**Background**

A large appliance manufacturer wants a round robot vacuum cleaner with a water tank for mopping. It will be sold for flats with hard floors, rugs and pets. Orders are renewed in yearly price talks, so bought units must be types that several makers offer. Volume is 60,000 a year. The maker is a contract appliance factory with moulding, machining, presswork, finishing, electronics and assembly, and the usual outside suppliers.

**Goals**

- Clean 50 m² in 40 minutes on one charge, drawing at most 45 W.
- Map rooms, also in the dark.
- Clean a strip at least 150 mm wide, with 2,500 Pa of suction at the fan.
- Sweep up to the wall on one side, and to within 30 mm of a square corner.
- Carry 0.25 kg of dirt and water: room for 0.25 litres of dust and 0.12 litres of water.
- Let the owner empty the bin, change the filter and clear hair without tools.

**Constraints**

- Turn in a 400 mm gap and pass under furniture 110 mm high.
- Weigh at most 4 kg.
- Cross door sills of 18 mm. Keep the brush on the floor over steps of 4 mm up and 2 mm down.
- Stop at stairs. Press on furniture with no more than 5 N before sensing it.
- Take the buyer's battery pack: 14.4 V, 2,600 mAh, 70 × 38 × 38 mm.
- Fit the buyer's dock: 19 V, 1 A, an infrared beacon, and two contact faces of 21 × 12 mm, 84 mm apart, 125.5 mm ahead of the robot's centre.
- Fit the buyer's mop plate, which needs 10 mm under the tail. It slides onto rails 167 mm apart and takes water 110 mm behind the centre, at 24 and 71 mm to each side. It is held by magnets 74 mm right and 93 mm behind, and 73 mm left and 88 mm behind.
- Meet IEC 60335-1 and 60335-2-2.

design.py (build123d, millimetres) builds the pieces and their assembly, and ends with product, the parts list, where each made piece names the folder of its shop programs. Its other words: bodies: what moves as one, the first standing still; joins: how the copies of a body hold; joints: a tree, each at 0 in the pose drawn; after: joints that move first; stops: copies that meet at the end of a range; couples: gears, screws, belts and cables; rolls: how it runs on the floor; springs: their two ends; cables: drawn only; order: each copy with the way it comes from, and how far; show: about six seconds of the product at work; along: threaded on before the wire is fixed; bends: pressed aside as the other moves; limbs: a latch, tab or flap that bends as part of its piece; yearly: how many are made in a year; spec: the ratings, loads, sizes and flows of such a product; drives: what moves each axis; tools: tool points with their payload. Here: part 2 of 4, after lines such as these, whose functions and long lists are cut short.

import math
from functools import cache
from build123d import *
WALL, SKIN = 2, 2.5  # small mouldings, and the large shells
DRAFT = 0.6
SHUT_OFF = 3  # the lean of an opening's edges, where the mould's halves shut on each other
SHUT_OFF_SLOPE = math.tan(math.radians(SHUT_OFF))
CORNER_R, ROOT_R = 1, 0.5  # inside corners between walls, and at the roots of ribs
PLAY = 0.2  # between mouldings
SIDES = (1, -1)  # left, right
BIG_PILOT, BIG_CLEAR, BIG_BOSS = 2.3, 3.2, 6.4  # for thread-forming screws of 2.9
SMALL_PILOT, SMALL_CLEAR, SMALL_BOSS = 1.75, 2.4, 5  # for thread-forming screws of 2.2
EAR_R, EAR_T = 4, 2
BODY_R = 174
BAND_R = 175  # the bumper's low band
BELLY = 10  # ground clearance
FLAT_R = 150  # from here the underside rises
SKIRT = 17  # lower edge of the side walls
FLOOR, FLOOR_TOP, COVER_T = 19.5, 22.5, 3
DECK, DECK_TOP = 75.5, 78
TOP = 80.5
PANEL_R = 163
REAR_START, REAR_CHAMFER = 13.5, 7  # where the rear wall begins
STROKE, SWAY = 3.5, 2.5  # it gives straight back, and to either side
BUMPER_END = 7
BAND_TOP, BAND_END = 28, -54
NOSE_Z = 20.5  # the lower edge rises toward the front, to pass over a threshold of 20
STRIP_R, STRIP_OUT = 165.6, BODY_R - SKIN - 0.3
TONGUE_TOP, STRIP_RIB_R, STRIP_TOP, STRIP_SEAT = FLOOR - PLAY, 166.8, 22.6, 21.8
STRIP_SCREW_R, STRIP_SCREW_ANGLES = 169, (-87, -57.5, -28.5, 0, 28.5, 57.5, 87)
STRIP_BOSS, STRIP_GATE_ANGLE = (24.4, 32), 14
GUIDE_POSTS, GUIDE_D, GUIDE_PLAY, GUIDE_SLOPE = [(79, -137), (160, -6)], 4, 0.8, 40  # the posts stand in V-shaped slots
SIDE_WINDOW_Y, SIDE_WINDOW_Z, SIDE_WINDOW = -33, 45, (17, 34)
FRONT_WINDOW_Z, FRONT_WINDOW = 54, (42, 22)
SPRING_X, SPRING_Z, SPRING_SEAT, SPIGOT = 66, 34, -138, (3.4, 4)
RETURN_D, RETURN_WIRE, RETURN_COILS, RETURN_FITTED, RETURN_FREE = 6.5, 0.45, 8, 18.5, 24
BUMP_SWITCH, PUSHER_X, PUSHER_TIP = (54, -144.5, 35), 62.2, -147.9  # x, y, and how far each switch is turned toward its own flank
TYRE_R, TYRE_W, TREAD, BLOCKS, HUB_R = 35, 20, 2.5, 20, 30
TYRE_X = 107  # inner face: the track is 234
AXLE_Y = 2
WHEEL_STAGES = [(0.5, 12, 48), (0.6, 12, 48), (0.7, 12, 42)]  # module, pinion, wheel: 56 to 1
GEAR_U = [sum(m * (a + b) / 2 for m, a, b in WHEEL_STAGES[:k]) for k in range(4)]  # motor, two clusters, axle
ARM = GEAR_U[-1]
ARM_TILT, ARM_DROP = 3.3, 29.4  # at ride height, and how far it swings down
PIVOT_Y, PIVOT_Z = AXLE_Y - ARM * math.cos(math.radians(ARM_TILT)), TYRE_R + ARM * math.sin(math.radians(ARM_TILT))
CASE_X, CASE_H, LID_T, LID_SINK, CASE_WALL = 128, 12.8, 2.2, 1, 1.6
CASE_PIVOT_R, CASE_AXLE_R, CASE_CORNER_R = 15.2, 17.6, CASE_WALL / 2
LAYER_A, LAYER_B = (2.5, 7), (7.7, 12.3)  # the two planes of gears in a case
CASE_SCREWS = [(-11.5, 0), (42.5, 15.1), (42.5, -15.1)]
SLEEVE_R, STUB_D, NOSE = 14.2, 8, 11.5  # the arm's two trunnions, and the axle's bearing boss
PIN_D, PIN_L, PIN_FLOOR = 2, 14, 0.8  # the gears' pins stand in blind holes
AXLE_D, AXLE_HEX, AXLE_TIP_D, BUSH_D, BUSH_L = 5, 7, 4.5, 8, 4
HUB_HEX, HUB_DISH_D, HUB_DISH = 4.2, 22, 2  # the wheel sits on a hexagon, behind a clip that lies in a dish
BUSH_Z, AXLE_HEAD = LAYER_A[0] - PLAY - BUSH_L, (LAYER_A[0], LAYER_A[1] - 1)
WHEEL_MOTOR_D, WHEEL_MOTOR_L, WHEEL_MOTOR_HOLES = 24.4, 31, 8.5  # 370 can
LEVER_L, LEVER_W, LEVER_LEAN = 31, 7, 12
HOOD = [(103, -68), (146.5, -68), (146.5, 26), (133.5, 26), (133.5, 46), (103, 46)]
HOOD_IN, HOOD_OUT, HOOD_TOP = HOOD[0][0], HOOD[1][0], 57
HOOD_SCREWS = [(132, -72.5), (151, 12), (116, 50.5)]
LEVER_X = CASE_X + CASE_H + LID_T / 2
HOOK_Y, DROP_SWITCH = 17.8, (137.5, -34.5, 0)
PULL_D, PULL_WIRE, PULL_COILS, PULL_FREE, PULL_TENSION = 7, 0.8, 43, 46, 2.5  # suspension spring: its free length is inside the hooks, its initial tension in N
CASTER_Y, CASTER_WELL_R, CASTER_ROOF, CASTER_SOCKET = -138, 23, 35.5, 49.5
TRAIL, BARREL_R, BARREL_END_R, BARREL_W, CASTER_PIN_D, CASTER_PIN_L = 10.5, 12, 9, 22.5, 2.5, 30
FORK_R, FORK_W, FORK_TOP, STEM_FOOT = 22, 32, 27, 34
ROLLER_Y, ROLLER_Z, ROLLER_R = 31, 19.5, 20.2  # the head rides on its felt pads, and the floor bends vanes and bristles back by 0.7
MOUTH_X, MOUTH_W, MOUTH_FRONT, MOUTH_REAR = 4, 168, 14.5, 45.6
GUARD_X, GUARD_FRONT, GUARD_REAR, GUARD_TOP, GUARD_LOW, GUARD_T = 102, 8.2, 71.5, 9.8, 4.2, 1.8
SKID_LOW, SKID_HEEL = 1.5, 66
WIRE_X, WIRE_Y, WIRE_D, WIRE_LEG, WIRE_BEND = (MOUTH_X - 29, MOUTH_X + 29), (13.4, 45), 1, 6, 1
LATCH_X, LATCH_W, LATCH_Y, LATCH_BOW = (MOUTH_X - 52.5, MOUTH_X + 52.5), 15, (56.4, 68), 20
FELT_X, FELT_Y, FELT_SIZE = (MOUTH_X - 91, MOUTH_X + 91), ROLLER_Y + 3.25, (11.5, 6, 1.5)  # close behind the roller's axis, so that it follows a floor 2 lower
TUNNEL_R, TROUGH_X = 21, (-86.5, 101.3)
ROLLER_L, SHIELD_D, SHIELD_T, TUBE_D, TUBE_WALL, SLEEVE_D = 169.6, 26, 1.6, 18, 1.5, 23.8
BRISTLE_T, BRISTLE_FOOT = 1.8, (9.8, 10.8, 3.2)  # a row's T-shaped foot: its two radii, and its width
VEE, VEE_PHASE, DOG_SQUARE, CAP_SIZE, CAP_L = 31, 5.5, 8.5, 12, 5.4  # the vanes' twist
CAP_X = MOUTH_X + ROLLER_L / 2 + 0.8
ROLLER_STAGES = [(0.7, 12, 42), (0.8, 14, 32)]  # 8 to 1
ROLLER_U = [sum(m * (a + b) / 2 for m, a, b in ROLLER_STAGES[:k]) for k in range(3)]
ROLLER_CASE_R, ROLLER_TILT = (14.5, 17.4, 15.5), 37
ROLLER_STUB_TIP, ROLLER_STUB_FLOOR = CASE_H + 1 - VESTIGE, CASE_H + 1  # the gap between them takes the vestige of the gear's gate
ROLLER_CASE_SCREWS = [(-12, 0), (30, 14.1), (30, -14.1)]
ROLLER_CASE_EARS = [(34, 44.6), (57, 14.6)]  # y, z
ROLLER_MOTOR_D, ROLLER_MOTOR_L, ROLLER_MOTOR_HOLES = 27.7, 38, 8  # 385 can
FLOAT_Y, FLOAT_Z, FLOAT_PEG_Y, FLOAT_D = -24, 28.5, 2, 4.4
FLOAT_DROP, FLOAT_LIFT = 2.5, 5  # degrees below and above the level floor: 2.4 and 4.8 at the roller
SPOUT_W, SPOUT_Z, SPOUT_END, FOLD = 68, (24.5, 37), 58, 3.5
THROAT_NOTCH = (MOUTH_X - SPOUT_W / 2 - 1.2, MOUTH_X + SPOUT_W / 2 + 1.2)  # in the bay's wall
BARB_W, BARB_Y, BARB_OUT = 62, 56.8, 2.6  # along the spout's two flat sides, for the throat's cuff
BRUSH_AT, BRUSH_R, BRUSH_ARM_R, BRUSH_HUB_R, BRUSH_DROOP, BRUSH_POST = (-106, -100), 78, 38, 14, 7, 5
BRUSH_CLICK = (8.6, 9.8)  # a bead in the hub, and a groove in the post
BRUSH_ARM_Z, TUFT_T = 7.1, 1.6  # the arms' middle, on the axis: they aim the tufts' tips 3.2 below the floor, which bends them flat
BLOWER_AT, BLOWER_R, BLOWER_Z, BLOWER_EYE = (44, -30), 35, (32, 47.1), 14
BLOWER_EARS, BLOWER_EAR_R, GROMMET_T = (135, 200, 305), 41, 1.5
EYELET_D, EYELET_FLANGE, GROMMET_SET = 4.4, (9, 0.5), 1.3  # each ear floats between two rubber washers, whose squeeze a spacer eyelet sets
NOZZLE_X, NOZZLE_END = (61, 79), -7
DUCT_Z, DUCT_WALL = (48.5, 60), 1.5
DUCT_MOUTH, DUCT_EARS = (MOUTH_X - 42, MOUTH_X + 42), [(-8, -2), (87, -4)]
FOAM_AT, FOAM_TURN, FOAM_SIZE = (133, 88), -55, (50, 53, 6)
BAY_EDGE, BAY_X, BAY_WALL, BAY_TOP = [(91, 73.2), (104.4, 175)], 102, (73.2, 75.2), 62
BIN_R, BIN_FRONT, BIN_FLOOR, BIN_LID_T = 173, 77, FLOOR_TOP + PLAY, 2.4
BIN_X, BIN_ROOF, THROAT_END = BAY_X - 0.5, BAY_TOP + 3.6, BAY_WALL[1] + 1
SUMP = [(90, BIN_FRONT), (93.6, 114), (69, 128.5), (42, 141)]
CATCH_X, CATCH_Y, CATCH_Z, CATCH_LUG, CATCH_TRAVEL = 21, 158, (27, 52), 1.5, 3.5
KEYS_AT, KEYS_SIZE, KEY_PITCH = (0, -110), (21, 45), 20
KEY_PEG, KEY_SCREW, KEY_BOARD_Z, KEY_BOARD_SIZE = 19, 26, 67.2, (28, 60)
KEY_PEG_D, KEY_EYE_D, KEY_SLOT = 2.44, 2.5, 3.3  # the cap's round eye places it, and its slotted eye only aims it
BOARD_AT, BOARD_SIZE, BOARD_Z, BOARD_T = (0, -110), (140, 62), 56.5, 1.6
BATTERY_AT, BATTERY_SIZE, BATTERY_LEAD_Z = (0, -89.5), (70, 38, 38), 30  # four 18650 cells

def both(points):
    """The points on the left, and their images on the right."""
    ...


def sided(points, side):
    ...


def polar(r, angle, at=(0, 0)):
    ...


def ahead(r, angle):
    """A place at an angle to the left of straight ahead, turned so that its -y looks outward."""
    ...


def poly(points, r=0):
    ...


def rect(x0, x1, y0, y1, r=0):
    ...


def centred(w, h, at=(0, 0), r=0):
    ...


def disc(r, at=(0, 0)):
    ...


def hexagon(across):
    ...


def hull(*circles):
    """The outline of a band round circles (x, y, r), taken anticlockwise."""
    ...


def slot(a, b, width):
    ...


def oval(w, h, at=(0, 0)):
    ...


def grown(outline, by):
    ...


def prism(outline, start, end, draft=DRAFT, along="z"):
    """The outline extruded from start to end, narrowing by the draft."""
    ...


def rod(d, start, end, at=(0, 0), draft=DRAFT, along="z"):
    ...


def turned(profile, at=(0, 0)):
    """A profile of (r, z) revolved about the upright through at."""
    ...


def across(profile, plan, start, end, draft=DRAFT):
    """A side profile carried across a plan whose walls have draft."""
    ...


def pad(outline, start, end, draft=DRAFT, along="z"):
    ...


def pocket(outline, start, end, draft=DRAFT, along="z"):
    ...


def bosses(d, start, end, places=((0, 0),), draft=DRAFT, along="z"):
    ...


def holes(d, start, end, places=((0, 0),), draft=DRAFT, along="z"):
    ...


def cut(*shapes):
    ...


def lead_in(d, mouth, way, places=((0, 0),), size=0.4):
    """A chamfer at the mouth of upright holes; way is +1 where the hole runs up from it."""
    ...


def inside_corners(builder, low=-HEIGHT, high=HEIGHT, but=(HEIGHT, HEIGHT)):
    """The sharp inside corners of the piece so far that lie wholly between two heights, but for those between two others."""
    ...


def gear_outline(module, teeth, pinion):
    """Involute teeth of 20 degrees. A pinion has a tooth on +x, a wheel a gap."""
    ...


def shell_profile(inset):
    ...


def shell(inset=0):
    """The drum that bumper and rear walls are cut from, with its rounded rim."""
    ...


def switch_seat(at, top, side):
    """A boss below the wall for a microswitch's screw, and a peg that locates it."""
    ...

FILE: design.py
def make_key_cap():
    """A rocker over two tact switches, on two thin arms that twist."""
    w, h, foot = KEYS_SIZE[0] - 3.4, KEYS_SIZE[1] - 3.4, DECK - 1.2
    eyes = [(s * KEY_PEG, 0) for s in SIDES]
    with BuildPart() as cap:
        pad(oval(w, h), foot, TOP)
        pad(slot(*eyes, 2) + disc(2.8, eyes[0]) + oval(KEY_SLOT + 3.1, 5.6, eyes[1]), foot, DECK, 0)
        pocket(oval(w - 2.8, h - 2.8), foot, TOP - 1.6)
        fillet(inside_corners(cap, TOP - 1.6), 0.7)
        bosses(2.6, TOP - 1.6, KEY_BOARD_Z + BOARD_T + 5.3, [(0, s * KEY_PITCH / 2) for s in SIDES])
        pocket(disc(KEY_EYE_D / 2, eyes[0]) + oval(KEY_SLOT, KEY_EYE_D, eyes[1]), foot, DECK, 0)
        holes(9, TOP, TOP - 0.3, [(0, s * KEY_PITCH / 2) for s in SIDES], 0)
    return cap.part


def strip_screws():
    return [polar(STRIP_SCREW_R, a - 90) for a in STRIP_SCREW_ANGLES]


def strip_gate():
    return polar(STRIP_SCREW_R, STRIP_GATE_ANGLE - 90)


def side_window(grow=0, draft=0):
    return prism(oval(SIDE_WINDOW[0] + 2 * grow, SIDE_WINDOW[1] + 2 * grow, (SIDE_WINDOW_Y, SIDE_WINDOW_Z)), FLAT_R, BAND_R + 5, draft, "x")


def front_window(grow=0):
    return prism(centred(FRONT_WINDOW[0] + 2 * grow, FRONT_WINDOW[1] + 2 * grow, (0, FRONT_WINDOW_Z), 5 + grow), -FLAT_R, -BAND_R - 5, 0, "y")


def bumper_room():
    """The bumper's inside runs straight on behind its widest line."""
    half = shell_profile(SKIN)
    front = Solid.revolve(Plane.XZ.location * half, -180, Axis.Z)
    return front + prism(half + half.mirror(Plane.YZ), 0, 2 * BODY_R, 0, "y")


def over_nose():
    """All that lies above the bumper's lower edge."""
    far = 2 * BODY_R
    return prism(poly([(-far, NOSE_Z), (4 - BODY_R, NOSE_Z), (REAR_START, SKIRT), (far, SKIRT), (far, 2 * TOP), (-far, 2 * TOP)]), -far, far, 0, "x")


def make_bumper():
    seat = SPRING_SEAT - RETURN_FITTED
    with BuildPart() as bumper:
        add(shell())
        band = turned([(0, SKIRT), (BAND_R, SKIRT), (BAND_R - 0.15, BAND_TOP - 1), (BODY_R - 1, BAND_TOP + 1), (0, BAND_TOP + 1)])
        add(band & prism(rect(-2 * BODY_R, 2 * BODY_R, -2 * BODY_R, BAND_END), SKIRT, TOP))
        cut(bumper_room(), rod(2 * (PANEL_R + STROKE + 0.3), DECK, TOP, draft=0))
        pocket(rect(-2 * BODY_R, 2 * BODY_R, BUMPER_END + 0.6, 2 * BODY_R), SKIRT - 1, TOP, -DRAFT)
        add(over_nose(), mode=Mode.INTERSECT)
        # Bosses for the strip, which end the travel on the chassis in every direction; spigots and seats for the springs; pushers for the switches
        inside = [ahead(STRIP_SCREW_R, a) * prism(slot((0, 0.36), (0, -4), SMALL_BOSS), *STRIP_BOSS[::-1]) for a in STRIP_SCREW_ANGLES]
        for s in SIDES:
            inside += [prism(centred(1.5, 9, (s * SPRING_X, SPRING_Z)) + centred(8, 1.5, (s * SPRING_X, SPRING_Z)), -BODY_R + 8, seat, along="y"),
                       rod(4, -BODY_R + 8, seat + SPIGOT[1] + 1, (s * SPRING_X, SPRING_Z), along="y"),
                       prism(centred(WALL, 4.4, (s * PUSHER_X, FLOOR_TOP + 3)), -BODY_R + 6, PUSHER_TIP, along="y")]
        add([feature & shell(SKIN / 2) for feature in inside])
        holes(SMALL_PILOT, *STRIP_BOSS, strip_screws())
        cut(front_window(), side_window(), side_window().mirror(Plane.YZ))
    return bumper.part


def window(opening):
    """A pane that follows the bumper's wall, with a flange that is cemented to its inside."""
    with BuildPart() as pane:
        add((shell(0.7) - shell(SKIN + 0.05)) & opening(-0.1))
        add((shell(SKIN + 0.05) - shell(SKIN + 1.25)) & opening(2))
    return pane.part


# A pane's own z looks outward
FRONT_WINDOW_PLACE = Pos(0, -BODY_R, FRONT_WINDOW_Z) * Rot(90, 0, 0)
SIDE_WINDOW_PLACE = Pos(BODY_R, SIDE_WINDOW_Y, SIDE_WINDOW_Z) * Rot(0, 90, 0)


def make_front_window():
    with BuildPart() as pane:
        add(FRONT_WINDOW_PLACE.inverse() * window(front_window))
    return pane.part


def make_left_window():
    with BuildPart() as pane:
        add(SIDE_WINDOW_PLACE.inverse() * window(side_window))
    return pane.part


def make_right_window():
    with BuildPart() as pane:
        add(make_left_window())
        mirror(about=Plane.XZ, mode=Mode.REPLACE)
    return pane.part


def guide_slot(x, y):
    """A V whose point the springs pull against the post. A push on the flank rides up its side: across and back at once."""
    r, point = (GUIDE_D + GUIDE_PLAY) / 2, y - GUIDE_PLAY / 2
    wing = point - SWAY * math.tan(math.radians(GUIDE_SLOPE))
    return hull((x, point, r), (x - SWAY, wing, r), (x, y - STROKE, r), (x + SWAY, wing, r))


def make_bumper_strip():
    """Its underside is the ramp that lifts the nose. Four tongues float between cover and chassis, and their slots centre the bumper."""
    rib = disc(STRIP_OUT) - disc(STRIP_RIB_R)
    with BuildPart() as strip:
        pad(disc(STRIP_OUT) - disc(STRIP_R), SKIRT, TONGUE_TOP, 0)
        for x, y in both(GUIDE_POSTS):
            out = 1.12
            pad(hull((x, y - STROKE / 2, 7.8), (x * out, y * out - STROKE / 2, 9)) & disc(STRIP_OUT), SKIRT, TONGUE_TOP, 0)
            pocket(guide_slot(x, y), SKIRT, TONGUE_TOP, 0)
        pad(rib, TONGUE_TOP, STRIP_TOP, 0)
        add([prism(ahead(STRIP_SCREW_R, a) * centred(8.6, 8) & rib, STRIP_TOP, STRIP_BOSS[0]) for a in STRIP_SCREW_ANGLES])
        bosses(3.8, STRIP_TOP, STRIP_BOSS[0], [strip_gate()])  # takes the sprue, where nothing slides past
        cut(turned([(STRIP_R + 0.5, SKIRT), (BAND_R, SKIRT), (BAND_R, NOSE_Z), (STRIP_OUT, NOSE_Z)]))
        pocket(rect(-BODY_R, BODY_R, BUMPER_END - 0.5, BODY_R), SKIRT, TOP, 0)
        cut(*(ahead(STRIP_SCREW_R, a) * prism(rect(-2.3, 2.3, -5, 2.4), SKIRT, STRIP_SEAT) for a in STRIP_SCREW_ANGLES))
        holes(SMALL_CLEAR, SKIRT, STRIP_BOSS[0], strip_screws(), 0)
    return strip.part


# ---- Wheel modules. A gear case's x runs from the motor to the output, its z outboard

def arm_place(side):
    tilt = math.radians(ARM_TILT)
    return Plane((side * CASE_X, PIVOT_Y, PIVOT_Z), x_dir=(0, math.cos(tilt), -math.sin(tilt)), z_dir=(side, 0, 0)).location


def arm_outline(inset=0):
    pivot, middle, axle = (0, 0, CASE_PIVOT_R - inset), (GEAR_U[2], 0, CASE_AXLE_R - inset), (ARM, 0, CASE_AXLE_R - inset)
    return hull(pivot, middle, axle, middle)

def gear_case(case, outline, screws, pins, output, motor_holes, motor_pilot, motor_screw):
    """An open case with screw bosses for the lid, seats for the gear pins, and the motor's holes."""
    pad(outline(), 0, CASE_H)
    pocket(outline(CASE_WALL) - Sketch([disc(2.2, at) for at in screws]), CASE_H, WALL)
    fillet(inside_corners(case, WALL), CASE_CORNER_R)
    bosses(4.4, WALL, LAYER_A[0] - 0.1, [(u, 0) for u in pins], 0)
    bosses(BUSH_D + 2, WALL, LAYER_A[0] - 0.3, [(output, 0)], 0)
    holes(PIN_D - 0.02, PIN_FLOOR, LAYER_A[0], [(u, 0) for u in pins], 0)
    holes(SMALL_PILOT, CASE_H, CASE_H - 9, screws)
    holes(motor_pilot + 0.1, 0, WALL, draft=0)
    holes(motor_screw + 0.2, 0, WALL, [(0, s * motor_holes) for s in SIDES], 0)


def gear_lid(outline, screws, pins):
    """A lid whose lip centres it in the case and keeps the grease in."""
    pad(outline(0.15), CASE_H, CASE_H + LID_T, 0)
    lip = outline(CASE_WALL + 0.1) - outline(CASE_WALL + 1.1) - Sketch([disc(2 + 2 * CASE_CORNER_R, at) for at in screws]) - centred(28, 40, (pins[-1], 0))
    pad(Sketch([face for face in lip.faces() if face.area > 4]), CASE_H, CASE_H - 1, 0)
    bosses(4.4, CASE_H, LAYER_B[1] + 0.1, [(u, 0) for u in pins], 0)
    bosses(4.4, CASE_H + LID_T, CASE_H + LID_T + 0.8, [(u, 0) for u in pins], 0)
    holes(PIN_D + 0.05, LAYER_B[1], PIN_FLOOR + PIN_L + 0.1, [(u, 0) for u in pins], 0)
    holes(SMALL_CLEAR, CASE_H, CASE_H + LID_T, screws, 0)
    cut(*(prism(slot((u, v), (u, 2 * v) if v else (2 * u, v), 4.5), CASE_H + LID_T, CASE_H + LID_T - LID_SINK, 0) for u, v in screws))


def make_gear_case():
    shoulder, end = HOOD_IN + WALL + 0.5 - CASE_X, HOOD_IN - 0.5 - CASE_X
    with BuildPart() as case:
        gear_case(case, arm_outline, CASE_SCREWS, GEAR_U[1:3], ARM, WHEEL_MOTOR_HOLES, 6.4, 3)
        # The sleeve round the motor is the inner trunnion
        bosses(2 * CASE_PIVOT_R, 0, shoulder)
        bosses(2 * SLEEVE_R, shoulder, end, draft=0)
        holes(WHEEL_MOTOR_D + 0.8, end, 0)
        # The axle's boss reaches into the wheel, with a bush at each end
        bosses(BUSH_D + 4.4, 0, -NOSE, [(ARM, 0)])
        holes(BUSH_D - 1, -NOSE, WALL, [(ARM, 0)])
        holes(BUSH_D - 0.06, -NOSE, -NOSE + BUSH_L, [(ARM, 0)], 0)
        holes(BUSH_D - 0.06, LAYER_A[0], BUSH_Z, [(ARM, 0)], 0)
    return case.part


def lever_eye():
    return polar(LEVER_L, 90 + LEVER_LEAN + ARM_TILT)


def make_left_gear_lid():
    top = CASE_H + LID_T
    with BuildPart() as lid:
        gear_lid(arm_outline, CASE_SCREWS, GEAR_U[1:3])
        pad(slot((0, 0), lever_eye(), LEVER_W), CASE_H, top, 0)
        holes(3, CASE_H, top, [lever_eye()], 0)
        # The outer trunnion, cored; a pip keeps the axle in
        bosses(STUB_D + 3, top, top + 1.1, draft=0)
        bosses(STUB_D, top + 1.1, top + 4, draft=0)
        holes(STUB_D - 4, top + 4, top - 0.4)
        bosses(3.6, CASE_H, LAYER_A[1] + PLAY, [(ARM, 0)])
    return lid.part


def make_right_gear_lid():
    with BuildPart() as lid:
        add(make_left_gear_lid())
        mirror(about=Plane.XZ, mode=Mode.REPLACE)
    return lid.part


def pinion(stage, layer, shaft):
    with BuildPart() as gear:
        pad(gear_outline(stage[0], stage[1], True), *layer, 0)
        holes(shaft - 0.06, *layer, draft=0)
        lead_in(shaft, layer[0], 1, size=0.25)
    return gear.part


def toothed_wheel(stage, layer, hub_r):
    """Rim and hub, with a thinner web between them."""
    module, _, teeth = stage
    web = disc(module * (teeth / 2 - 1.55) - 1.9) - disc(hub_r)
    pad(gear_outline(module, teeth, False), *layer, 0)
    cut(prism(web, layer[0], layer[0] + 1.1, 0), prism(web, layer[1] - 1.1, layer[1], 0))


def cluster(driven, driving, wheel_outboard):
    """A wheel of one stage and the pinion of the next, on one pin."""
    with BuildPart() as gear:
        toothed_wheel(driven, LAYER_B if wheel_outboard else LAYER_A, driving[0] * (driving[1] / 2 + 1.5))
        pad(gear_outline(driving[0], driving[1], True), *((LAYER_A[0], LAYER_B[0]) if wheel_outboard else (LAYER_A[1], LAYER_B[1])), 0)
        holes(PIN_D + PLAY, LAYER_A[0], LAYER_B[1], draft=0)
    return gear.part


def final_gear(stage):
    toothed_wheel(stage, LAYER_A, AXLE_HEX / 2 + 2.4)
    pocket(hexagon(AXLE_HEX - 0.05), *AXLE_HEAD, 0)


def make_motor_pinion():
    return pinion(WHEEL_STAGES[0], LAYER_A, 2)


def make_first_gear():
    return cluster(*WHEEL_STAGES[:2], False)


def make_second_gear():
    return cluster(*WHEEL_STAGES[1:], True)


def make_axle_gear():
    with BuildPart() as gear:
        final_gear(WHEEL_STAGES[2])
    return gear.part


def shaft_profile(journal_end, tip):
    """Below a hexagon head: a journal, and a knurled tip with its lead-in."""
    r, seat = AXLE_D / 2 - 0.02, AXLE_TIP_D / 2
    return [(0, tip), (seat - 0.4, tip), (seat, tip + 0.6), (seat, journal_end - 0.4), (r, journal_end), (r, LAYER_A[0]), (0, LAYER_A[0])]


ROLLER_SHAFT = (BUSH_Z + 0.2, -9)  # end of the journal, tip
HUB_SEAT = (TYRE_X + HUB_DISH - CASE_X, -NOSE - PLAY)  # the hexagon on the axle, from and to
AXLE_GROOVE, AXLE_TIP = (HUB_SEAT[0] - 0.7, HUB_SEAT[0] - 0.05), HUB_SEAT[0] - 1.9


def axle_profile():
    """Below a hexagon head: a journal, the wheel's seat, and a tip for the clip."""
    r, seat_r, (low, high) = AXLE_D / 2 - 0.02, AXLE_D / 2 - 0.05, HUB_SEAT
    return [(0, AXLE_TIP), (1.6, AXLE_TIP), (2, AXLE_TIP + 0.5), (2, low), (seat_r, low + 0.4), (seat_r, high), (r, high), (r, LAYER_A[0]), (0, LAYER_A[0])]


def make_axle():
    with BuildPart() as axle:
        add(turned(axle_profile()))
        pocket(disc(AXLE_D) - hexagon(HUB_HEX), *HUB_SEAT, 0)
        pad(hexagon(AXLE_HEX), *AXLE_HEAD, 0)
        pocket(disc(AXLE_D) - disc(1.6), *AXLE_GROOVE, 0)  # for a DIN 6799 clip of 3.2
    return axle.part


def make_hub():
    """z runs outboard from the wheel's inner face."""
    boss_top = CASE_X - NOSE - PLAY - TYRE_X
    with BuildPart() as hub:
        bosses(2 * HUB_R, 0, TYRE_W)
        holes(2 * (HUB_R - WALL - 0.2), TYRE_W, WALL)
        bosses(HUB_DISH_D + 2 * WALL, WALL, WALL + HUB_DISH)
        bosses(9.5, WALL, boss_top)
        holes(HUB_DISH_D, 0, HUB_DISH)
        fillet(inside_corners(hub), CORNER_R)
        with PolarLocations(0, 6):
            pad(rect(4, HUB_R - WALL, -0.7, 0.7), WALL, boss_top - 0.5)
        fillet(inside_corners(hub), ROOT_R)
        pocket(hexagon(HUB_HEX - 0.02), 0, boss_top, 0)
        lead_in(HUB_HEX, boss_top, -1, size=0.3)
    return hub.part


def make_tyre():
    """Two staggered rows of blocks."""
    middle, pitch = TYRE_W / 2, 360 / BLOCKS
    block = disc(TYRE_R) & poly([polar(HUB_R + 1, -0.31 * pitch), polar(TYRE_R + 1, -0.25 * pitch), polar(TYRE_R + 1, 0.25 * pitch), polar(HUB_R + 1, 0.31 * pitch)])
    with BuildPart() as tyre:
        for end, stagger in ((0, 0), (TYRE_W, pitch / 2)):
            row = disc(TYRE_R - TREAD).fuse(*(Rot(0, 0, ARM_TILT + stagger + k * pitch) * block for k in range(BLOCKS)))
            pad(row, middle, end)
        holes(2 * HUB_R, 0, TYRE_W)
    return tyre.part


def lever_at(swing):
    """y and z of the lever's eye, with the arm swung down so far."""
    return polar(LEVER_L, 90 + LEVER_LEAN - swing, (PIVOT_Y, PIVOT_Z))


def hood_notches():
    """Saddles, open below: the arm's two trunnions, the brush housing's pivot, and the travel of its peg."""
    peg_lift = (FLOAT_PEG_Y - FLOAT_Y) * math.sin(math.radians(FLOAT_LIFT))
    inner, outer = (HOOD_IN - WALL, HOOD_IN + WALL + 1), (HOOD_OUT - WALL - 1, HOOD_OUT + WALL)
    saddles = [(PIVOT_Y, PIVOT_Z, SLEEVE_R + 0.1, inner), (PIVOT_Y, PIVOT_Z, STUB_D / 2 + 0.1, outer), (FLOAT_Y, FLOAT_Z, FLOAT_D / 2 + 0.1, inner), (FLOAT_PEG_Y - 0.1, FLOAT_Z + peg_lift - 0.2, FLOAT_D / 2 + 0.2, inner)]
    return [prism(hull((y, z, r), (y, -2 * r, r + SHUT_OFF_SLOPE * (z + 2 * r))), *span, 0, "x") for y, z, r, span in saddles]


def saddle_steel():
    """The core's steel in the saddles stands out of the wall, and leans where it shuts on the cavity."""
    return [notch & prism(grown(poly(HOOD), 1.6), FLOOR_TOP, HOOD_TOP, SHUT_OFF) for notch in hood_notches()]


def hook_taper(profile):
    """A side profile, carried across the width of the spring's hook."""
    return across(profile, rect(LEVER_X - 2.15, LEVER_X + 2.15, HOOK_Y - 20, HOOK_Y + 5.75, 1.2), HOOD_TOP - WALL - CORNER_R, lever_at(0)[1] + 3, SHUT_OFF)


def hook_window():
    """The mould's steel reaches through the roof to the underside of the spring's hook."""
    return hook_taper(poly([(HOOK_Y + 3, FLOOR_TOP), (HOOK_Y + 8, FLOOR_TOP), (HOOK_Y + 8, lever_at(0)[1] + 0.6), (HOOK_Y + 3.5, lever_at(0)[1] + 0.6)]))


def make_left_wheel_housing():
    dome_r, dome_out, roof = TYRE_R + 1.5, TYRE_X + TYRE_W + 3.5, HOOD_TOP - WALL
    lean = math.radians(ARM_DROP - LEVER_LEAN)
    slot_end = PIVOT_Y + (HOOD_TOP - PIVOT_Z) * math.tan(lean) + LEVER_W / 2 / math.cos(lean)
    hook_z = lever_at(0)[1]
    dome = lambda t: across(disc(dome_r + WALL - t, (AXLE_Y, TYRE_R)) & rect(-50, 50, roof - 1, TOP), rect(HOOD_IN + t, dome_out - t, -50, 50), FLOOR_TOP, TOP)
    with BuildPart() as hood:
        pad(poly(HOOD, 3), FLOOR_TOP, HOOD_TOP)
        add(dome(0))
        for x, y in HOOD_SCREWS:
            pad(slot((x, y), (min(x, HOOD_OUT - 2), max(min(y, HOOD[-1][1] - 2), HOOD[0][1] + 2)), 2 * EAR_R), FLOOR_TOP, FLOOR_TOP + EAR_T, 0)
        cut(prism(grown(poly(HOOD), -WALL), FLOOR_TOP, roof), dome(WALL))
        fillet(inside_corners(hood, but=(FLOOR_TOP, FLOOR_TOP + EAR_T)), CORNER_R)
        cut(*hood_notches())
        holes(BIG_CLEAR, FLOOR_TOP, FLOOR_TOP + EAR_T, HOOD_SCREWS, 0)
        # The arm's upper stop, and the lever's slot, whose rear end is the lower stop
        pad(rect(CASE_X + 2.5, CASE_X + 8, AXLE_Y + 1, AXLE_Y + 3), roof, TYRE_R + CASE_AXLE_R - 0.03, 0)
        pocket(rect(LEVER_X - 1.7, LEVER_X + 1.7, lever_at(0)[0] - LEVER_W / 2 - 0.8, slot_end), roof - CORNER_R, HOOD_TOP, 0)
        # Hook for the spring; seat of the drop switch
        add(hook_taper(poly([(HOOK_Y - 8, HOOD_TOP), (HOOK_Y + 8, HOOD_TOP), (HOOK_Y + 8, hook_z + 2.6), (HOOK_Y + 0.1, hook_z + 2.6), (HOOK_Y, hook_z - 4.5)])))
        cut(hook_window())
        switch_seat(DROP_SWITCH, HOOD_TOP, 1)
    return hood.part


def make_right_wheel_housing():
    with BuildPart() as hood:
        add(make_left_wheel_housing())
        mirror(about=Plane.YZ, mode=Mode.REPLACE)
    return hood.part


# The spring is drawn between lever and post; its hooks reach on, through the lever's eye and round the post
PULL_START, PULL_END = lever_at(0)[0] + LEVER_W / 2 + 0.8, HOOK_Y - 0.3
PULL_FITTED = PULL_END - PULL_START


def coil(outer, wire, length):
    with BuildPart() as spring:
        pad(disc(outer / 2) - disc(outer / 2 - wire), 0, length, 0)
    return spring.part


def make_suspension_spring():
    return coil(PULL_D, PULL_WIRE, PULL_FITTED)


def make_return_spring():
    return coil(RETURN_D, RETURN_WIRE, RETURN_FITTED)


# ---- Caster, about its swivel

def fork_arch(inset=0):
    """The room for the roller, seen from below."""
    front, half = TRAIL - BARREL_R - 1.4 - inset, BARREL_W / 2 + 1.5 + inset
    return poly([(-half, 40), (-half, front + 3.5), (-half / 2, front), (half / 2, front), (half, front + 3.5), (half, 40)], 3 + inset)


def fork_body(inset=0):
    """A hood that curves from the nose down to the cheeks."""
    nose, low, tail = -FORK_R - 1 + inset, 6.5 + inset, TRAIL + 5.5
    profile = Face(Wire([Edge.make_three_point_arc((nose, FORK_TOP - 6), (nose + 6.5 - 0.3 * inset, low + 4.5 - 0.3 * inset), (-3, low)),
                         *Wire.make_polygon([(-3, low), (tail - 2, low + 2.5), (tail - 0.3, BARREL_R + 1), (tail, FORK_TOP), (nose - 0.2, FORK_TOP), (nose, FORK_TOP - 6)], close=False).edges()]))
    return across(profile, disc(FORK_R - inset) & centred(FORK_W - 2 * inset, 80), FORK_TOP, 0)


def fork_eye():
    """A blind eye for each end of the pin, which snaps in from below."""
    mouth = [(1.1, BARREL_R), (1.1, 10), (1.7, 7), (-1.7, 7), (-1, 10), (-1, BARREL_R)]
    return disc(CASTER_PIN_D / 2 - 0.04, (TRAIL, BARREL_R)) + poly([(TRAIL + u, z) for u, z in mouth])


def fork_slits():
    """They free a springy tongue ahead of the pin, and leave a neck 0.3 narrower than the pin."""
    return slot((TRAIL - 0.75, 0), (TRAIL - 0.75, 21.4), 0.7) + slot((TRAIL - 4.1, 0), (TRAIL - 4.1, 21.2), 1.2)


def make_caster_fork():
    with BuildPart() as fork:
        add(fork_body())
        pocket(fork_arch(), 0, FORK_TOP - WALL)
        fillet(inside_corners(fork), CORNER_R)
        # The nose is cored from above
        core = [(20, -30), (20, -3.1), (10.5, -3.1), (7.4, -4.6), (3.6, -4.6), (2, -5.2)]
        cut(fork_body(1.8) & prism(poly(core + sided(core, -1)[::-1], 2), FORK_TOP, 0))
        fillet(inside_corners(fork), CORNER_R)
        bosses(9.6, FORK_TOP, STEM_FOOT)
        holes(AXLE_D - 0.08, STEM_FOOT, FORK_TOP - 0.5, draft=0)
        lead_in(AXLE_D, STEM_FOOT, -1)
        pocket(fork_eye(), -CASTER_PIN_L / 2 - PLAY, CASTER_PIN_L / 2 + PLAY, 0, "x")
        pocket(fork_slits(), -FORK_W, FORK_W, 0, "x")
    return fork.part


def make_caster_roller():
    """A barrel about z, cored from both ends."""
    half = BARREL_W / 2
    with BuildPart() as roller:
        with BuildSketch(Plane.XZ):
            with BuildLine():
                ThreePointArc((BARREL_END_R, -half), (BARREL_R, 0), (BARREL_END_R, half))
                Polyline((BARREL_END_R, half), (0, half), (0, -half), (BARREL_END_R, -half))
            make_face()
        revolve(axis=Axis.Z)
        for s in SIDES:
            pocket(disc(BARREL_END_R - 1.2) - disc(3.2), s * half, s * 1)
            bosses(5, s * half, s * (half + 1.1), draft=0)
            holes(CASTER_PIN_D + 0.45, s * (half + 1.1), 0)
    return roller.part


STEM_TIP, STEM_TOP, STEM_COLLAR_R, STEM_GROOVE = FORK_TOP, CASTER_SOCKET + 3, 4.5, (CASTER_SOCKET + 0.1, CASTER_SOCKET + 2.1)


def stem_profile():
    r, collar = AXLE_D / 2, CASTER_ROOF - 0.05
    return [(0, STEM_TIP), (r - 0.4, STEM_TIP), (r, STEM_TIP + 0.6), (r, STEM_FOOT), (STEM_COLLAR_R, STEM_FOOT), (STEM_COLLAR_R, collar), (r, collar), (r, STEM_TOP - 0.6), (r - 0.4, STEM_TOP), (0, STEM_TOP)]


def make_caster_stem():
    with BuildPart() as stem:
        add(turned(stem_profile()))
        pocket(disc(AXLE_D) - disc(1.6), *STEM_GROOVE, 0)  # for an O-ring of 3 x 1.5, with room for it to be squeezed
    return stem.part


# ---- Main roller, its floating housing and its guard

def roller_case_place():
    tilt = math.radians(ROLLER_TILT)
    y, z = polar(ROLLER_U[-1], 180 - ROLLER_TILT, (ROLLER_Y, ROLLER_Z))
    return Plane((TROUGH_X[0], y, z), x_dir=(0, math.cos(tilt), -math.sin(tilt)), z_dir=(-1, 0, 0)).location


def on_roller_case(y, z):
    return tuple((roller_case_place().inverse() * Pos(0, y, z)).position)[:2]


def roller_case_outline(inset=0):
    motor, middle, output = ((u, 0, r - inset) for u, r in zip(ROLLER_U, ROLLER_CASE_R))
    return hull(motor, middle, output, middle)


def make_roller_gear_case():
    output, ears = (ROLLER_U[-1], 0), [on_roller_case(*at) for at in ROLLER_CASE_EARS]
    with BuildPart() as case:
        for at in ears:
            pad(hull((*at, 3), (*output, 11)), 0, EAR_T, 0)
        gear_case(case, roller_case_outline, ROLLER_CASE_SCREWS, ROLLER_U[1:2], ROLLER_U[-1], ROLLER_MOTOR_HOLES, 10, 2.5)
        bosses(BUSH_D + 4, 0, BUSH_Z, [output], 0)
        holes(BUSH_D - 0.06, LAYER_A[0], BUSH_Z, [output], 0)
        holes(SMALL_CLEAR, 0, EAR_T, ears, 0)
    return case.part


def make_roller_gear_lid():
    """It also carries the housing's right-hand pivot and stop peg."""
    top, output = CASE_H + LID_T, (ROLLER_U[-1], 0)
    pivot, peg = on_roller_case(FLOAT_Y, FLOAT_Z), on_roller_case(FLOAT_PEG_Y, FLOAT_Z)
    with BuildPart() as lid:
        gear_lid(roller_case_outline, ROLLER_CASE_SCREWS, ROLLER_U[1:2])
        pad(hull((*pivot, 4), (*on_roller_case(FLOAT_PEG_Y, FLOAT_Z + 4), 8)), CASE_H, top, 0)
        bosses(FLOAT_D + 2.6, top, HOOD_IN - PLAY + TROUGH_X[0], [pivot], 0)
        bosses(FLOAT_D, top, HOOD_IN + WALL + TROUGH_X[0], [pivot, peg])
        bosses(5.8, CASE_H, CASE_H - 2, [output], 0)
        holes(3.6, CASE_H - 2, ROLLER_STUB_FLOOR, [output], 0)
    return lid.part


def make_roller_pinion():
    return pinion(ROLLER_STAGES[0], LAYER_B, 2.3)


def make_roller_cluster_gear():
    return cluster(*ROLLER_STAGES, True)


def make_roller_gear():
    """Its stub runs in the lid."""
    with BuildPart() as gear:
        final_gear(ROLLER_STAGES[1])
        bosses(4.6, LAYER_A[1], CASE_H - 2.2)
        bosses(3.4, CASE_H - 2.2, ROLLER_STUB_TIP, draft=0)
    return gear.part


def make_roller_shaft():
    with BuildPart() as shaft:
        add(turned(shaft_profile(*ROLLER_SHAFT)))
        pad(hexagon(AXLE_HEX), *AXLE_HEAD, 0)
    return shaft.part


def make_drive_dog():
    with BuildPart() as dog:
        pad(centred(DOG_SQUARE, DOG_SQUARE), ROLLER_SHAFT[0] - 0.4, ROLLER_SHAFT[1])
        chamfer(dog.edges().group_by(Axis.Z)[0], 0.4)
        holes(AXLE_TIP_D - 0.08, *ROLLER_SHAFT, draft=0)
    return dog.part


def arch(r):
    """The tunnel's section, over the roller and open below."""
    return hull((ROLLER_Y, ROLLER_Z, r), (ROLLER_Y, -30, r + 0.6)) & rect(-50, 100, GUARD_TOP + PLAY, TOP)


def spout_outline(grow=0):
    return rect(MOUTH_X - SPOUT_W / 2 - grow, MOUTH_X + SPOUT_W / 2 + grow, SPOUT_Z[0] - grow, SPOUT_Z[1] + grow, 3 + grow)


def barb_outline(grow=0):
    return rect(MOUTH_X - BARB_W / 2 - grow, MOUTH_X + BARB_W / 2 + grow, SPOUT_Z[0] - BARB_OUT, SPOUT_Z[1] + BARB_OUT)


def barb_window():
    """The mould's steel reaches through the ledge to the front of the lower barb."""
    return prism(rect(MOUTH_X - BARB_W / 2 - 0.3, MOUTH_X + BARB_W / 2 + 0.3, BARB_Y - 2.4, BARB_Y + 0.15), GUARD_TOP - 1, SPOUT_Z[0] - 1.55)


def make_brush_housing():
    low, (right, left), rear = GUARD_TOP + PLAY, TROUGH_X, ROLLER_Y + TUNNEL_R
    (top_y, top_z), (rear_y, rear_z) = ROLLER_CASE_EARS
    with BuildPart() as housing:
        pad(arch(TUNNEL_R + WALL), right, left, 0, "x")
        pad(poly([(rear, low), (GUARD_REAR, low), (GUARD_REAR, low + WALL), (rear, low + WALL + 0.25)]), right, left, 0, "x")
        fillet(inside_corners(housing), CORNER_R)
        pad(spout_outline(1.9), ROLLER_Y, SPOUT_END, along="y")
        pad(barb_outline(), BARB_Y, SPOUT_END, 0, "y")
        pad(rect(MOUTH_X - BARB_W / 2 - 2, MOUTH_X + BARB_W / 2 + 2, low + 1, SPOUT_Z[0] - 0.8), rear + 0.5, BARB_Y - 2, 0, "y")
        cut(barb_window())
        # Bosses for the gear case; the left-hand pivot arm with its pin and stop peg
        pad(centred(20, SMALL_BOSS, (right, top_y)), ROLLER_Z + TUNNEL_R - 1, top_z + SMALL_BOSS / 2)
        pad(centred(20, SMALL_BOSS, (right, rear_z - 0.2)), rear, rear_y + SMALL_BOSS / 2, along="y")
        pad(centred(6.6, 8.4, (left, FLOAT_Z)), ROLLER_Y - TUNNEL_R + 1, FLOAT_Y - 4, along="y")
        add(prism(rect(right, left, -50, 100), 0, TOP, 0), mode=Mode.INTERSECT)
        bosses(FLOAT_D + 2.6, left, HOOD_IN - PLAY, [(FLOAT_Y, FLOAT_Z)], 0, "x")
        bosses(FLOAT_D, left, HOOD_IN + WALL, [(FLOAT_Y, FLOAT_Z), (FLOAT_PEG_Y, FLOAT_Z)], along="x")
        # Tunnel, less a saddle for the roller's end cap; outlet
        tunnel = across(arch(TUNNEL_R), rect(right + WALL, left - WALL, -50, 100), low, TOP)
        saddle = prism(rect(CAP_X + 3.2, CAP_X + CAP_L, -50, 100), TOP / 2 + 2, ROLLER_Z) - prism(centred(400, CAP_SIZE + 0.6, (0, ROLLER_Y)), ROLLER_Z - 1, ROLLER_Z + CAP_SIZE / 2 + 0.1)
        room = tunnel - saddle
        cut(room.fillet(CORNER_R, room.edges().filter_by_position(Axis.Z, ROLLER_Z + TUNNEL_R / 2, TOP)), prism(spout_outline(), SPOUT_END, ROLLER_Y, along="y"))
        holes(BUSH_D + 4.2, right, right + WALL + 1, [(ROLLER_Y, ROLLER_Z)], 0, "x")
        holes(SMALL_PILOT, right, right + 8.5, ROLLER_CASE_EARS, along="x")
        # Windows for the guard's hooks and latches
        for x in LATCH_X:
            pocket(rect(x - 5.5, x + 5.5, low + 1.6, low + 3.8), 0, ROLLER_Y - TUNNEL_R + 1, 0, "y")
            pocket(rect(x - LATCH_W / 2 - 0.5, x + LATCH_W / 2 + 0.5, LATCH_Y[0] - 0.6, LATCH_Y[1] + 0.3), low, low + 3, 0)
    return housing.part


def guard_plate(lift=0):
    """The guard's middle, seen from the side."""
    return poly([(GUARD_FRONT - 1, GUARD_TOP - 1.2 + lift), (MOUTH_FRONT, GUARD_LOW + lift), (MOUTH_REAR + 6, GUARD_LOW + lift), (GUARD_REAR + 1, GUARD_TOP - WALL + lift), (GUARD_REAR + 1, FLOOR), (GUARD_FRONT - 1, FLOOR)])


def guard_skid(lift=0):
    """The convex runner at each end of the guard, seen from the side."""
    toe, low = (GUARD_FRONT - 1, GUARD_TOP - 1.6 + lift), (ROLLER_Y, SKID_LOW + lift)
    rest = [low, (SKID_HEEL - lift / 3, SKID_LOW + lift), (GUARD_REAR + 1, GUARD_TOP - WALL - 0.3 + lift), (GUARD_REAR + 1, FLOOR), (toe[0], FLOOR), toe]
    return Face(Wire([Edge.make_tangent_arc(low, (-1, 0), toe), *Wire.make_polygon(rest, close=False).edges()]))


def guard_body(lift=0, inset=0):
    """Middle and runners as one solid; lifted and inset, it is the room inside them."""
    front, rear, half = GUARD_FRONT + inset, GUARD_REAR - inset, MOUTH_W / 2
    ends = [rect(-GUARD_X - inset, MOUTH_X - half - inset, front, rear), rect(MOUTH_X + half + inset, GUARD_X - inset, front, rear)]
    return across(guard_plate(lift), rect(-GUARD_X - inset, GUARD_X - inset, front, rear), GUARD_TOP, 0).fuse(*(across(guard_skid(lift), plan, GUARD_TOP, 0) for plan in ends))


def latch_span(x):
    return centred(LATCH_W, 60, (x, LATCH_Y[0])), GUARD_LOW, TOP, SHUT_OFF


def finger_recess(x):
    return prism(rect(x - 13, x + 13, LATCH_Y[0] + 1.6, GUARD_REAR + 1), 0, GUARD_TOP)


def make_guard():
    (leg, free), ledge, half = LATCH_Y, GUARD_TOP + PLAY + WALL + 0.1, MOUTH_W / 2
    hook, wires = ROLLER_Y - TUNNEL_R + 0.3, [(x, y) for x in WIRE_X for y in WIRE_Y]
    spring = poly([(leg, GUARD_LOW + 2), (leg + 1.8, GUARD_LOW + 2), (leg + 2, LATCH_BOW - 1.4), (free - 1.6, LATCH_BOW - 1.4), (free - 1.4, GUARD_LOW + 2.4), (free - 0.1, GUARD_LOW + 2.4),
                   (free, ledge), (free + 1.1, ledge), (free + 1.1, ledge + 0.5), (free - 0.1, ledge + 3.2), (free - 0.2, LATCH_BOW), (leg + 0.3, LATCH_BOW)])
    spring = spring.fillet_2d(0.7, spring.vertices().group_by(Axis.Y)[-2])
    nose = poly([(hook, GUARD_TOP), (hook - 1, GUARD_TOP), (hook - 1, GUARD_TOP - WALL), (hook + 1.7, GUARD_TOP - 3), (hook + 1.6, ledge - 0.6), (hook + 0.8, ledge + 1.1), (hook - 1.4, ledge + 1.1), (hook - 1.4, ledge - 0.1), (hook, ledge - 0.1)])
    with BuildPart() as guard:
        add(guard_body() - guard_body(GUARD_T, GUARD_T))
        # Walls that close the tunnel, and the seat and back stop of the roller's end cap
        ribs = [rect(TROUGH_X[0] + 0.3, GUARD_X - 1, ROLLER_Y + TUNNEL_R + 0.2, ROLLER_Y + TUNNEL_R + 1.8), rect(TROUGH_X[0] + 0.3, TROUGH_X[0] + 1.9, GUARD_FRONT + 1, ROLLER_Y + TUNNEL_R + 1)]
        add([prism(rib, 0, GUARD_TOP) & guard_body(GUARD_T / 2, 0.5) for rib in ribs])
        fillet(inside_corners(guard, but=(GUARD_LOW, GUARD_TOP)), ROOT_R)
        pad(rect(CAP_X + 1.5, CAP_X + CAP_L + 0.4, ROLLER_Y - 1, ROLLER_Y + 1), SKID_LOW + 1, ROLLER_Z - CAP_SIZE / 2 - 0.1)
        pad(rect(CAP_X + CAP_L + 0.1, CAP_X + CAP_L + 2, ROLLER_Y - 5, ROLLER_Y + 5), SKID_LOW + 1, ROLLER_Z)
        # Mouth, with eyes for the two cross wires
        pocket(rect(MOUTH_X - half + 0.3, MOUTH_X + half - 0.3, MOUTH_FRONT, MOUTH_REAR), GUARD_LOW - 0.2, GUARD_LOW + GUARD_T + 0.5, 0)
        holes(2 * ROLLER_R + 0.6, MOUTH_X - half + 0.3, MOUTH_X + half - 0.3, [(ROLLER_Y, ROLLER_Z)], 0, "x")
        bosses(3.4, GUARD_LOW + 0.8, GUARD_TOP, wires)
        holes(WIRE_D + 0.06, GUARD_LOW - 1, GUARD_TOP, wires, 0)
        # Two latches in finger recesses at the rear; two hooks in front
        for x in LATCH_X:
            cut(finger_recess(x))
            add([across(spring, *latch_span(x)), across(nose, centred(10, 60, (x, 0)), GUARD_LOW, TOP)])
    return guard.part


def make_guard_wire():
    """A staple in the y-z plane; its back lies on z = 0."""
    with BuildPart() as wire:
        with BuildLine() as path:
            FilletPolyline((0, WIRE_Y[0], WIRE_LEG), (0, WIRE_Y[0], 0), (0, WIRE_Y[1], 0), (0, WIRE_Y[1], WIRE_LEG), radius=WIRE_BEND)
        with BuildSketch(Plane.XY.offset(WIRE_LEG)):
            with Locations((0, WIRE_Y[0])):
                Circle(WIRE_D / 2)
        sweep(path=path.line)
    return wire.part


LIP_SECTION, LIP_L = [(5, 0), (0.4, 0), (-3.2, 0.6 - GUARD_LOW), (-2.6, -GUARD_LOW), (0.7, -1), (5, -1)], MOUTH_W - 1


def make_guard_lip():
    with BuildPart() as lip:
        pad(poly(LIP_SECTION), -LIP_L / 2, LIP_L / 2, 0, "x")
    return lip.part


def make_felt_pad():
    with BuildPart() as felt:
        pad(centred(*FELT_SIZE[:2], r=0.8), 0, FELT_SIZE[2], 0)
    return felt.part


TUBE_L, DRIVE_END_Z = ROLLER_L - 2 * SHIELD_T, TROUGH_X[0] - MOUTH_X + ROLLER_L / 2


def make_roller_tube():
    with BuildPart() as tube:
        pad(disc(TUBE_D / 2) - disc(TUBE_D / 2 - TUBE_WALL), -TUBE_L / 2, TUBE_L / 2, 0, "x")
    return tube.part


def vee(section, turn):
    """A blade along the roller that trails toward its middle, notched for the guard's wires."""
    blade = Plane.YZ.location * section
    with BuildPart() as row:
        for s in SIDES:
            loft([Pos(s * f * TUBE_L / 2) * Rot(turn + VEE * (f - 0.5), 0, 0) * blade for f in (0, 0.25, 0.5, 0.75, 1)])
        for x in WIRE_X:
            pocket(disc(ROLLER_R + 1) - disc(SLEEVE_D / 2 + 1), x - MOUTH_X - 2.5, x - MOUTH_X + 2.5, 0, "x")
    return row.part


def make_bristle_row():
    """Free, the bristles stand out as far as the vanes."""
    inner, outer, width = BRISTLE_FOOT
    half = [(inner, width / 2), (outer, width / 2), (outer, BRISTLE_T / 2), (ROLLER_Z - 0.3, BRISTLE_T / 2)]
    return vee(poly([*half, (ROLLER_Z, 0), *((r, -v) for r, v in half[::-1])]), -90)


def make_roller_vanes():
    """A rubber sleeve with two vanes, moulded over the tube; two T-slots lock the feet of the bristle rows."""
    with BuildPart() as vanes:
        bosses(SLEEVE_D, -TUBE_L / 2, TUBE_L / 2, draft=0, along="x")
        add([vee(rect(SLEEVE_D / 2 - 1, ROLLER_R, -0.7, 0.7), turn) for turn in (0, 180)])
        holes(TUBE_D, -TUBE_L, TUBE_L, draft=0, along="x")
        cut(make_bristle_row(), Rot(180, 0, 0) * make_bristle_row())
    return vanes.part

def roller_plug():
    """A hair shield with a spigot that is cemented in the tube; z runs into the roller."""
    bosses(SHIELD_D, 0, SHIELD_T, draft=0)
    bosses(TUBE_D - 2 * TUBE_WALL - 0.04, SHIELD_T, SHIELD_T + 9)


def make_roller_drive_end():
    """The floor of its socket meets the drive dog, and so keeps the roller's other end in its saddle."""
    floor = DRIVE_END_Z - ROLLER_SHAFT[1] + 0.1
    with BuildPart() as plug:
        roller_plug()
        pocket(centred(DOG_SQUARE + 0.1, DOG_SQUARE + 0.1), 0, floor)
        holes(TUBE_D - 2 * TUBE_WALL - 3.6, SHIELD_T + 9, floor + WALL)
        lead_in(DOG_SQUARE + 1.2, 0, 1, size=0.5)
    return plug.part


def make_roller_idle_end():
    with BuildPart() as plug:
        roller_plug()
        pocket(disc(TUBE_D / 2 - TUBE_WALL - 1.6) - disc(3.2), SHIELD_T + 9, SHIELD_T)
        bosses(4.9, 0, -1.2, draft=0)
        holes(2.96, -1.2, 7.5, draft=0)
        holes(2.2, SHIELD_T + 9, 7.5, draft=1)  # the pin stops on this shoulder
    return plug.part


def make_roller_cap():
    """Holds the idle end's 683 bearing; z runs outboard."""
    with BuildPart() as cap:
        pad(centred(CAP_SIZE, CAP_SIZE, r=3), 0, CAP_L)
        holes(6.92, 0, 3.7, draft=0)
        holes(5.6, 3.7, 4.3, draft=0)
        lead_in(7, 0, 1, size=0.3)
    return cap.part


def bellows(grow):
    """Two folds between the throat's cuff and its first flange."""
    start, end = SPOUT_END + 1.4, BAY_WALL[0] - 1.5
    return loft([Plane.XZ.offset(-start - (end - start) * k / 4).location * spout_outline(grow + FOLD * (k % 2)) for k in range(5)], ruled=True, mode=Mode.PRIVATE)


def throat_lip(grow):
    """It flares toward the bin's face, which bends it back by 0.4."""
    return loft([Plane.XZ.offset(-y).location * spout_outline(grow + flare) for y, flare in ((THROAT_END, 0), (BIN_FRONT + 0.5, 1.5))], ruled=True, mode=Mode.PRIVATE)


def throat_room():
    cuff = prism(spout_outline(1.3), 0, SPOUT_END, 0, "y") + prism(barb_outline(0.2), BARB_Y - 0.1, SPOUT_END, 0, "y")
    return cuff + prism(spout_outline(), SPOUT_END, THROAT_END, 0, "y") + bellows(0) + throat_lip(0)


def make_throat():
    """A soft bellows from the brush housing to the bin. Its cuff hooks behind the spout's barbs; its two flanges straddle the bay's wall, where the duct holds it down."""
    with BuildPart() as throat:
        pad(spout_outline(BARB_OUT + 1.6), SPOUT_END - 3, SPOUT_END + 1.4, 0, "y")
        add([bellows(1), throat_lip(0.8)])
        pad(spout_outline(1.5), *BAY_WALL, 0, "y")
        pad(spout_outline(3), BAY_WALL[0] - 1.5, BAY_WALL[0], 0, "y")
        pad(spout_outline(3), BAY_WALL[1], THROAT_END, 0, "y")
        cut(throat_room())
    return throat.part


# ---- Side brush, about its axis; an arm lies along +x

def on_arm():
    return Pos(0, 0, BRUSH_ARM_Z) * Rot(0, BRUSH_DROOP, 0)


def tuft_band(thickness, bent):
    """A tuft seen from the side. It leaves its arm straight; bent, it curves onto the floor and lies on it."""
    slope, level, up = math.tan(math.radians(BRUSH_DROOP)), TUFT_T / 2, Vector(0, thickness / 2)
    root, free = (Vector(r, BRUSH_ARM_Z - r * slope) for r in (BRUSH_ARM_R - 8, (BRUSH_ARM_R if bent else BRUSH_R) + 1))
    touch, tip = Vector(free.X + (free.Y - level) / math.tan(math.radians(BRUSH_DROOP / 2)), level), Vector(BRUSH_R + 1, level) if bent else free
    curve = lambda by: [Edge.make_tangent_arc(free + by, free - root, touch + by), Edge.make_line(touch + by, tip + by)] if bent else []
    side = lambda by: [Edge.make_line(root + by, free + by), *curve(by)]
    return prism(Face(Wire([*side(up), *side(-up), *(Edge.make_line(end - up, end + up) for end in (root, tip))])), -10, 10, 0, "y")


def make_bristle_tuft(bent=True):
    """A fan of five bundles from one root."""
    start = BRUSH_ARM_R + 0.5
    with BuildPart() as tuft:
        add(tuft_band(TUFT_T, bent) & prism(rect(BRUSH_ARM_R - 7, start, -2, 2), -BELLY, BELLY, 0))
        for k in range(-2, 3):
            bundle = poly([(start, 0.8 * k - 0.4), (BRUSH_R, 1.95 * k - 0.85), (BRUSH_R, 1.95 * k + 0.85), (start, 0.8 * k + 0.4)])
            add(tuft_band(TUFT_T - 0.4 * (k % 2), bent) & prism(bundle, -BELLY, BELLY, 0))
    return tuft.part


def make_side_brush():
    top = BELLY + 3.5
    with BuildPart() as brush:
        with BuildSketch(Plane.XZ):
            with BuildLine():
                Polyline((BRUSH_HUB_R, BELLY - 2), (BRUSH_HUB_R - 0.2, top), (0, top), (0, 2.4), (6, 2.4))
                TangentArc((6, 2.4), (BRUSH_HUB_R, BELLY - 2), tangent=(1, 0))
            make_face()
        revolve(axis=Axis.Z)
        arm = on_arm() * prism(poly([(5, -2.4), (BRUSH_ARM_R, -3), (BRUSH_ARM_R, 3), (5, 2.4)]), -1.7, 1.7, 0)
        with PolarLocations(0, 3):
            add(arm)
            cut(make_bristle_tuft())
        # Cored from above round the square socket
        pocket(disc(BRUSH_HUB_R - 2.4) - disc(5.6), top, BELLY - 2.5, 2)
        pocket(centred(BRUSH_POST - 0.08, BRUSH_POST - 0.08), top, top - 7.5, 0)
        pad(centred(BRUSH_POST + 1, BRUSH_POST + 1) - centred(BRUSH_POST - 0.8, BRUSH_POST - 0.8), BRUSH_CLICK[0] + 0.1, BRUSH_CLICK[1] - 0.1, 0)
        lead_in(BRUSH_POST + 0.6, top, -1, size=0.6)
    return brush.part


# ---- Air duct: a tray with two channels, from the bin to the blower and from the blower to the left vents

DUCT_END, RAMP_START, RAMP_END = BAY_WALL[1] + 0.1, NOZZLE_END - 0.7, 24


def duct_outline():
    (x, y), r = BLOWER_AT, BLOWER_EYE + 5
    right, left = DUCT_MOUTH
    return disc(r, BLOWER_AT) + poly([(x - 16, y - 10), (x + 16, y - 10), (NOZZLE_X[0] - 2, -11), (NOZZLE_X[1] + 2, -11), (NOZZLE_X[1] + 2, RAMP_END), (92, 36), (92, 47.5), (HOOD_IN + 7, 47.5), (HOOD_IN + 7, BAY_WALL[0] - 1),
                                      (72, BAY_WALL[0] - 1), (left + 5, 55), (left, 60), (left, DUCT_END), (right, DUCT_END), (right, 58)])


def duct_channels():
    """Suction and exhaust, parted by one wall."""
    open_ends = rect(DUCT_MOUTH[0] + DUCT_WALL, DUCT_MOUTH[1] - DUCT_WALL, DUCT_END - 3, DUCT_END + 2) + rect(HOOD_IN, HOOD_IN + 9, 47.5 + DUCT_WALL, BAY_WALL[0] - 1 - DUCT_WALL)
    x = NOZZLE_X[0] - 0.4
    divider = poly([(x - DUCT_WALL - 0.2, -14), (x, -14), (x, RAMP_END + 8), (DUCT_MOUTH[1] + 5, 56), (DUCT_MOUTH[1] + 3.2, 56), (x - DUCT_WALL - 0.2, RAMP_END + 7.6)])
    return (grown(duct_outline(), -DUCT_WALL) + open_ends) - divider


def ramp_profile(t):
    floor, top = BLOWER_Z[0] - PLAY - DUCT_WALL + t, DUCT_Z[0]
    return poly([(-12, floor), (NOZZLE_END + 1 - t / 3, floor), (RAMP_END - t / 3, top + t), (RAMP_END - t / 3, top + 3), (-12, top + 3)])


def ramp_room():
    """The mould's steel reaches down the ramp, and leans where it shuts on the core: at the nozzle, and beside the blower."""
    rise = 2 * DUCT_WALL
    leaning = prism(grown(rect(NOZZLE_X[0], BAY_X, RAMP_START, BAY_X), rise * SHUT_OFF_SLOPE), DUCT_Z[0] + rise, 0, SHUT_OFF)
    room = across(ramp_profile(DUCT_WALL), rect(0, NOZZLE_X[1] + 0.35, -BAY_X, BAY_X), DUCT_Z[0] + rise, 0) & leaning
    return room.fillet(DUCT_WALL / 2, room.edges().sort_by(SortBy.LENGTH)[-2:])


def make_air_duct():
    low, top = DUCT_Z
    with BuildPart() as duct:
        pad(duct_outline(), low, top)
        add([prism(slot((x, y), (x + reach, y), 2 * EAR_R), low, low + EAR_T, 0) for (x, y), reach in zip(DUCT_EARS, (16, -10))])
        pocket(duct_channels(), top, low + DUCT_WALL)
        fillet(inside_corners(duct, low + DUCT_WALL), DUCT_WALL / 2)
        # The exhaust climbs a ramp from the blower's nozzle
        ramp = across(ramp_profile(0), rect(NOZZLE_X[0] - 2, NOZZLE_X[1] + 2, -BAY_X, BAY_X) - disc(BLOWER_R, BLOWER_AT), low, 0)
        add(ramp & prism(rect(0, BAY_X, RAMP_START, BAY_X), low, 0, SHUT_OFF))
        cut(ramp_room())
        holes(2 * BLOWER_EYE, low, low + DUCT_WALL, [BLOWER_AT], 0)
        # A tongue fills the notch in the bay's wall, and presses the throat into it
        pad(rect(THROAT_NOTCH[0] + 0.2, THROAT_NOTCH[1] - 0.2, BAY_WALL[0] + 0.15, BAY_WALL[1] - 0.15), low, SPOUT_Z[1] + 1.2)
        fillet(inside_corners(duct, low, low).filter_by_position(Axis.Y, BAY_WALL[0], BAY_WALL[0] + 0.5), ROOT_R)
        holes(BIG_CLEAR, low, low + EAR_T, DUCT_EARS, 0)
    return duct.part


def make_duct_lid():
    with BuildPart() as lid:
        pad(grown(duct_outline(), -0.1), DUCT_Z[1], DUCT_Z[1] + DUCT_WALL, 0)
        pad(Sketch([grown(face, -0.4) - grown(face, -1.5) for face in duct_channels().faces()]) & rect(-BAY_X, HOOD_IN, -60, DUCT_END - 7.5), DUCT_Z[1], DUCT_Z[1] - 1, 0)
    return lid.part


def make_blower_gasket():
    with BuildPart() as gasket:
        pad(disc(BLOWER_EYE + 4.5) - disc(BLOWER_EYE), 0, 2, 0)
    return gasket.part


def make_grommet():
    with BuildPart() as washer:
        pad(disc(4.6) - disc(EYELET_D / 2), 0, GROMMET_T, 0)
    return washer.part


def make_exhaust_foam():
    with BuildPart() as foam:
        pad(centred(*FOAM_SIZE[:2], r=2), 0, FOAM_SIZE[2], 0)
    return foam.part


def make_battery_pad():
    with BuildPart() as foam:
        pad(centred(BATTERY_SIZE[0] - 10, 18, r=2), 0, 2, 0)
    return foam.part


# ---- Bin and tank

def sump_outline(r=4):
    return poly(SUMP + sided(SUMP, -1)[::-1], r)


def bin_outline(inset=0):
    """In plan, with the latch's channel at the rear."""
    return (disc(BIN_R - inset) & rect(-BIN_X + inset, BIN_X - inset, BIN_FRONT + inset, BODY_R)) - rect(-CATCH_X - 0.2 - inset, CATCH_X + 0.2 + inset, CATCH_Y - inset, BODY_R + 1)


def catch_lug_way():
    """The latch's lugs run here, and the vestige of its gate, which it clears by 0.7."""
    return prism(rect(-CATCH_X - CATCH_LUG - 0.3, CATCH_X + CATCH_LUG + 0.3, CATCH_Y - 0.4, 2 * BODY_R), CATCH_Z[0] + 4, BELLY, -SHUT_OFF)
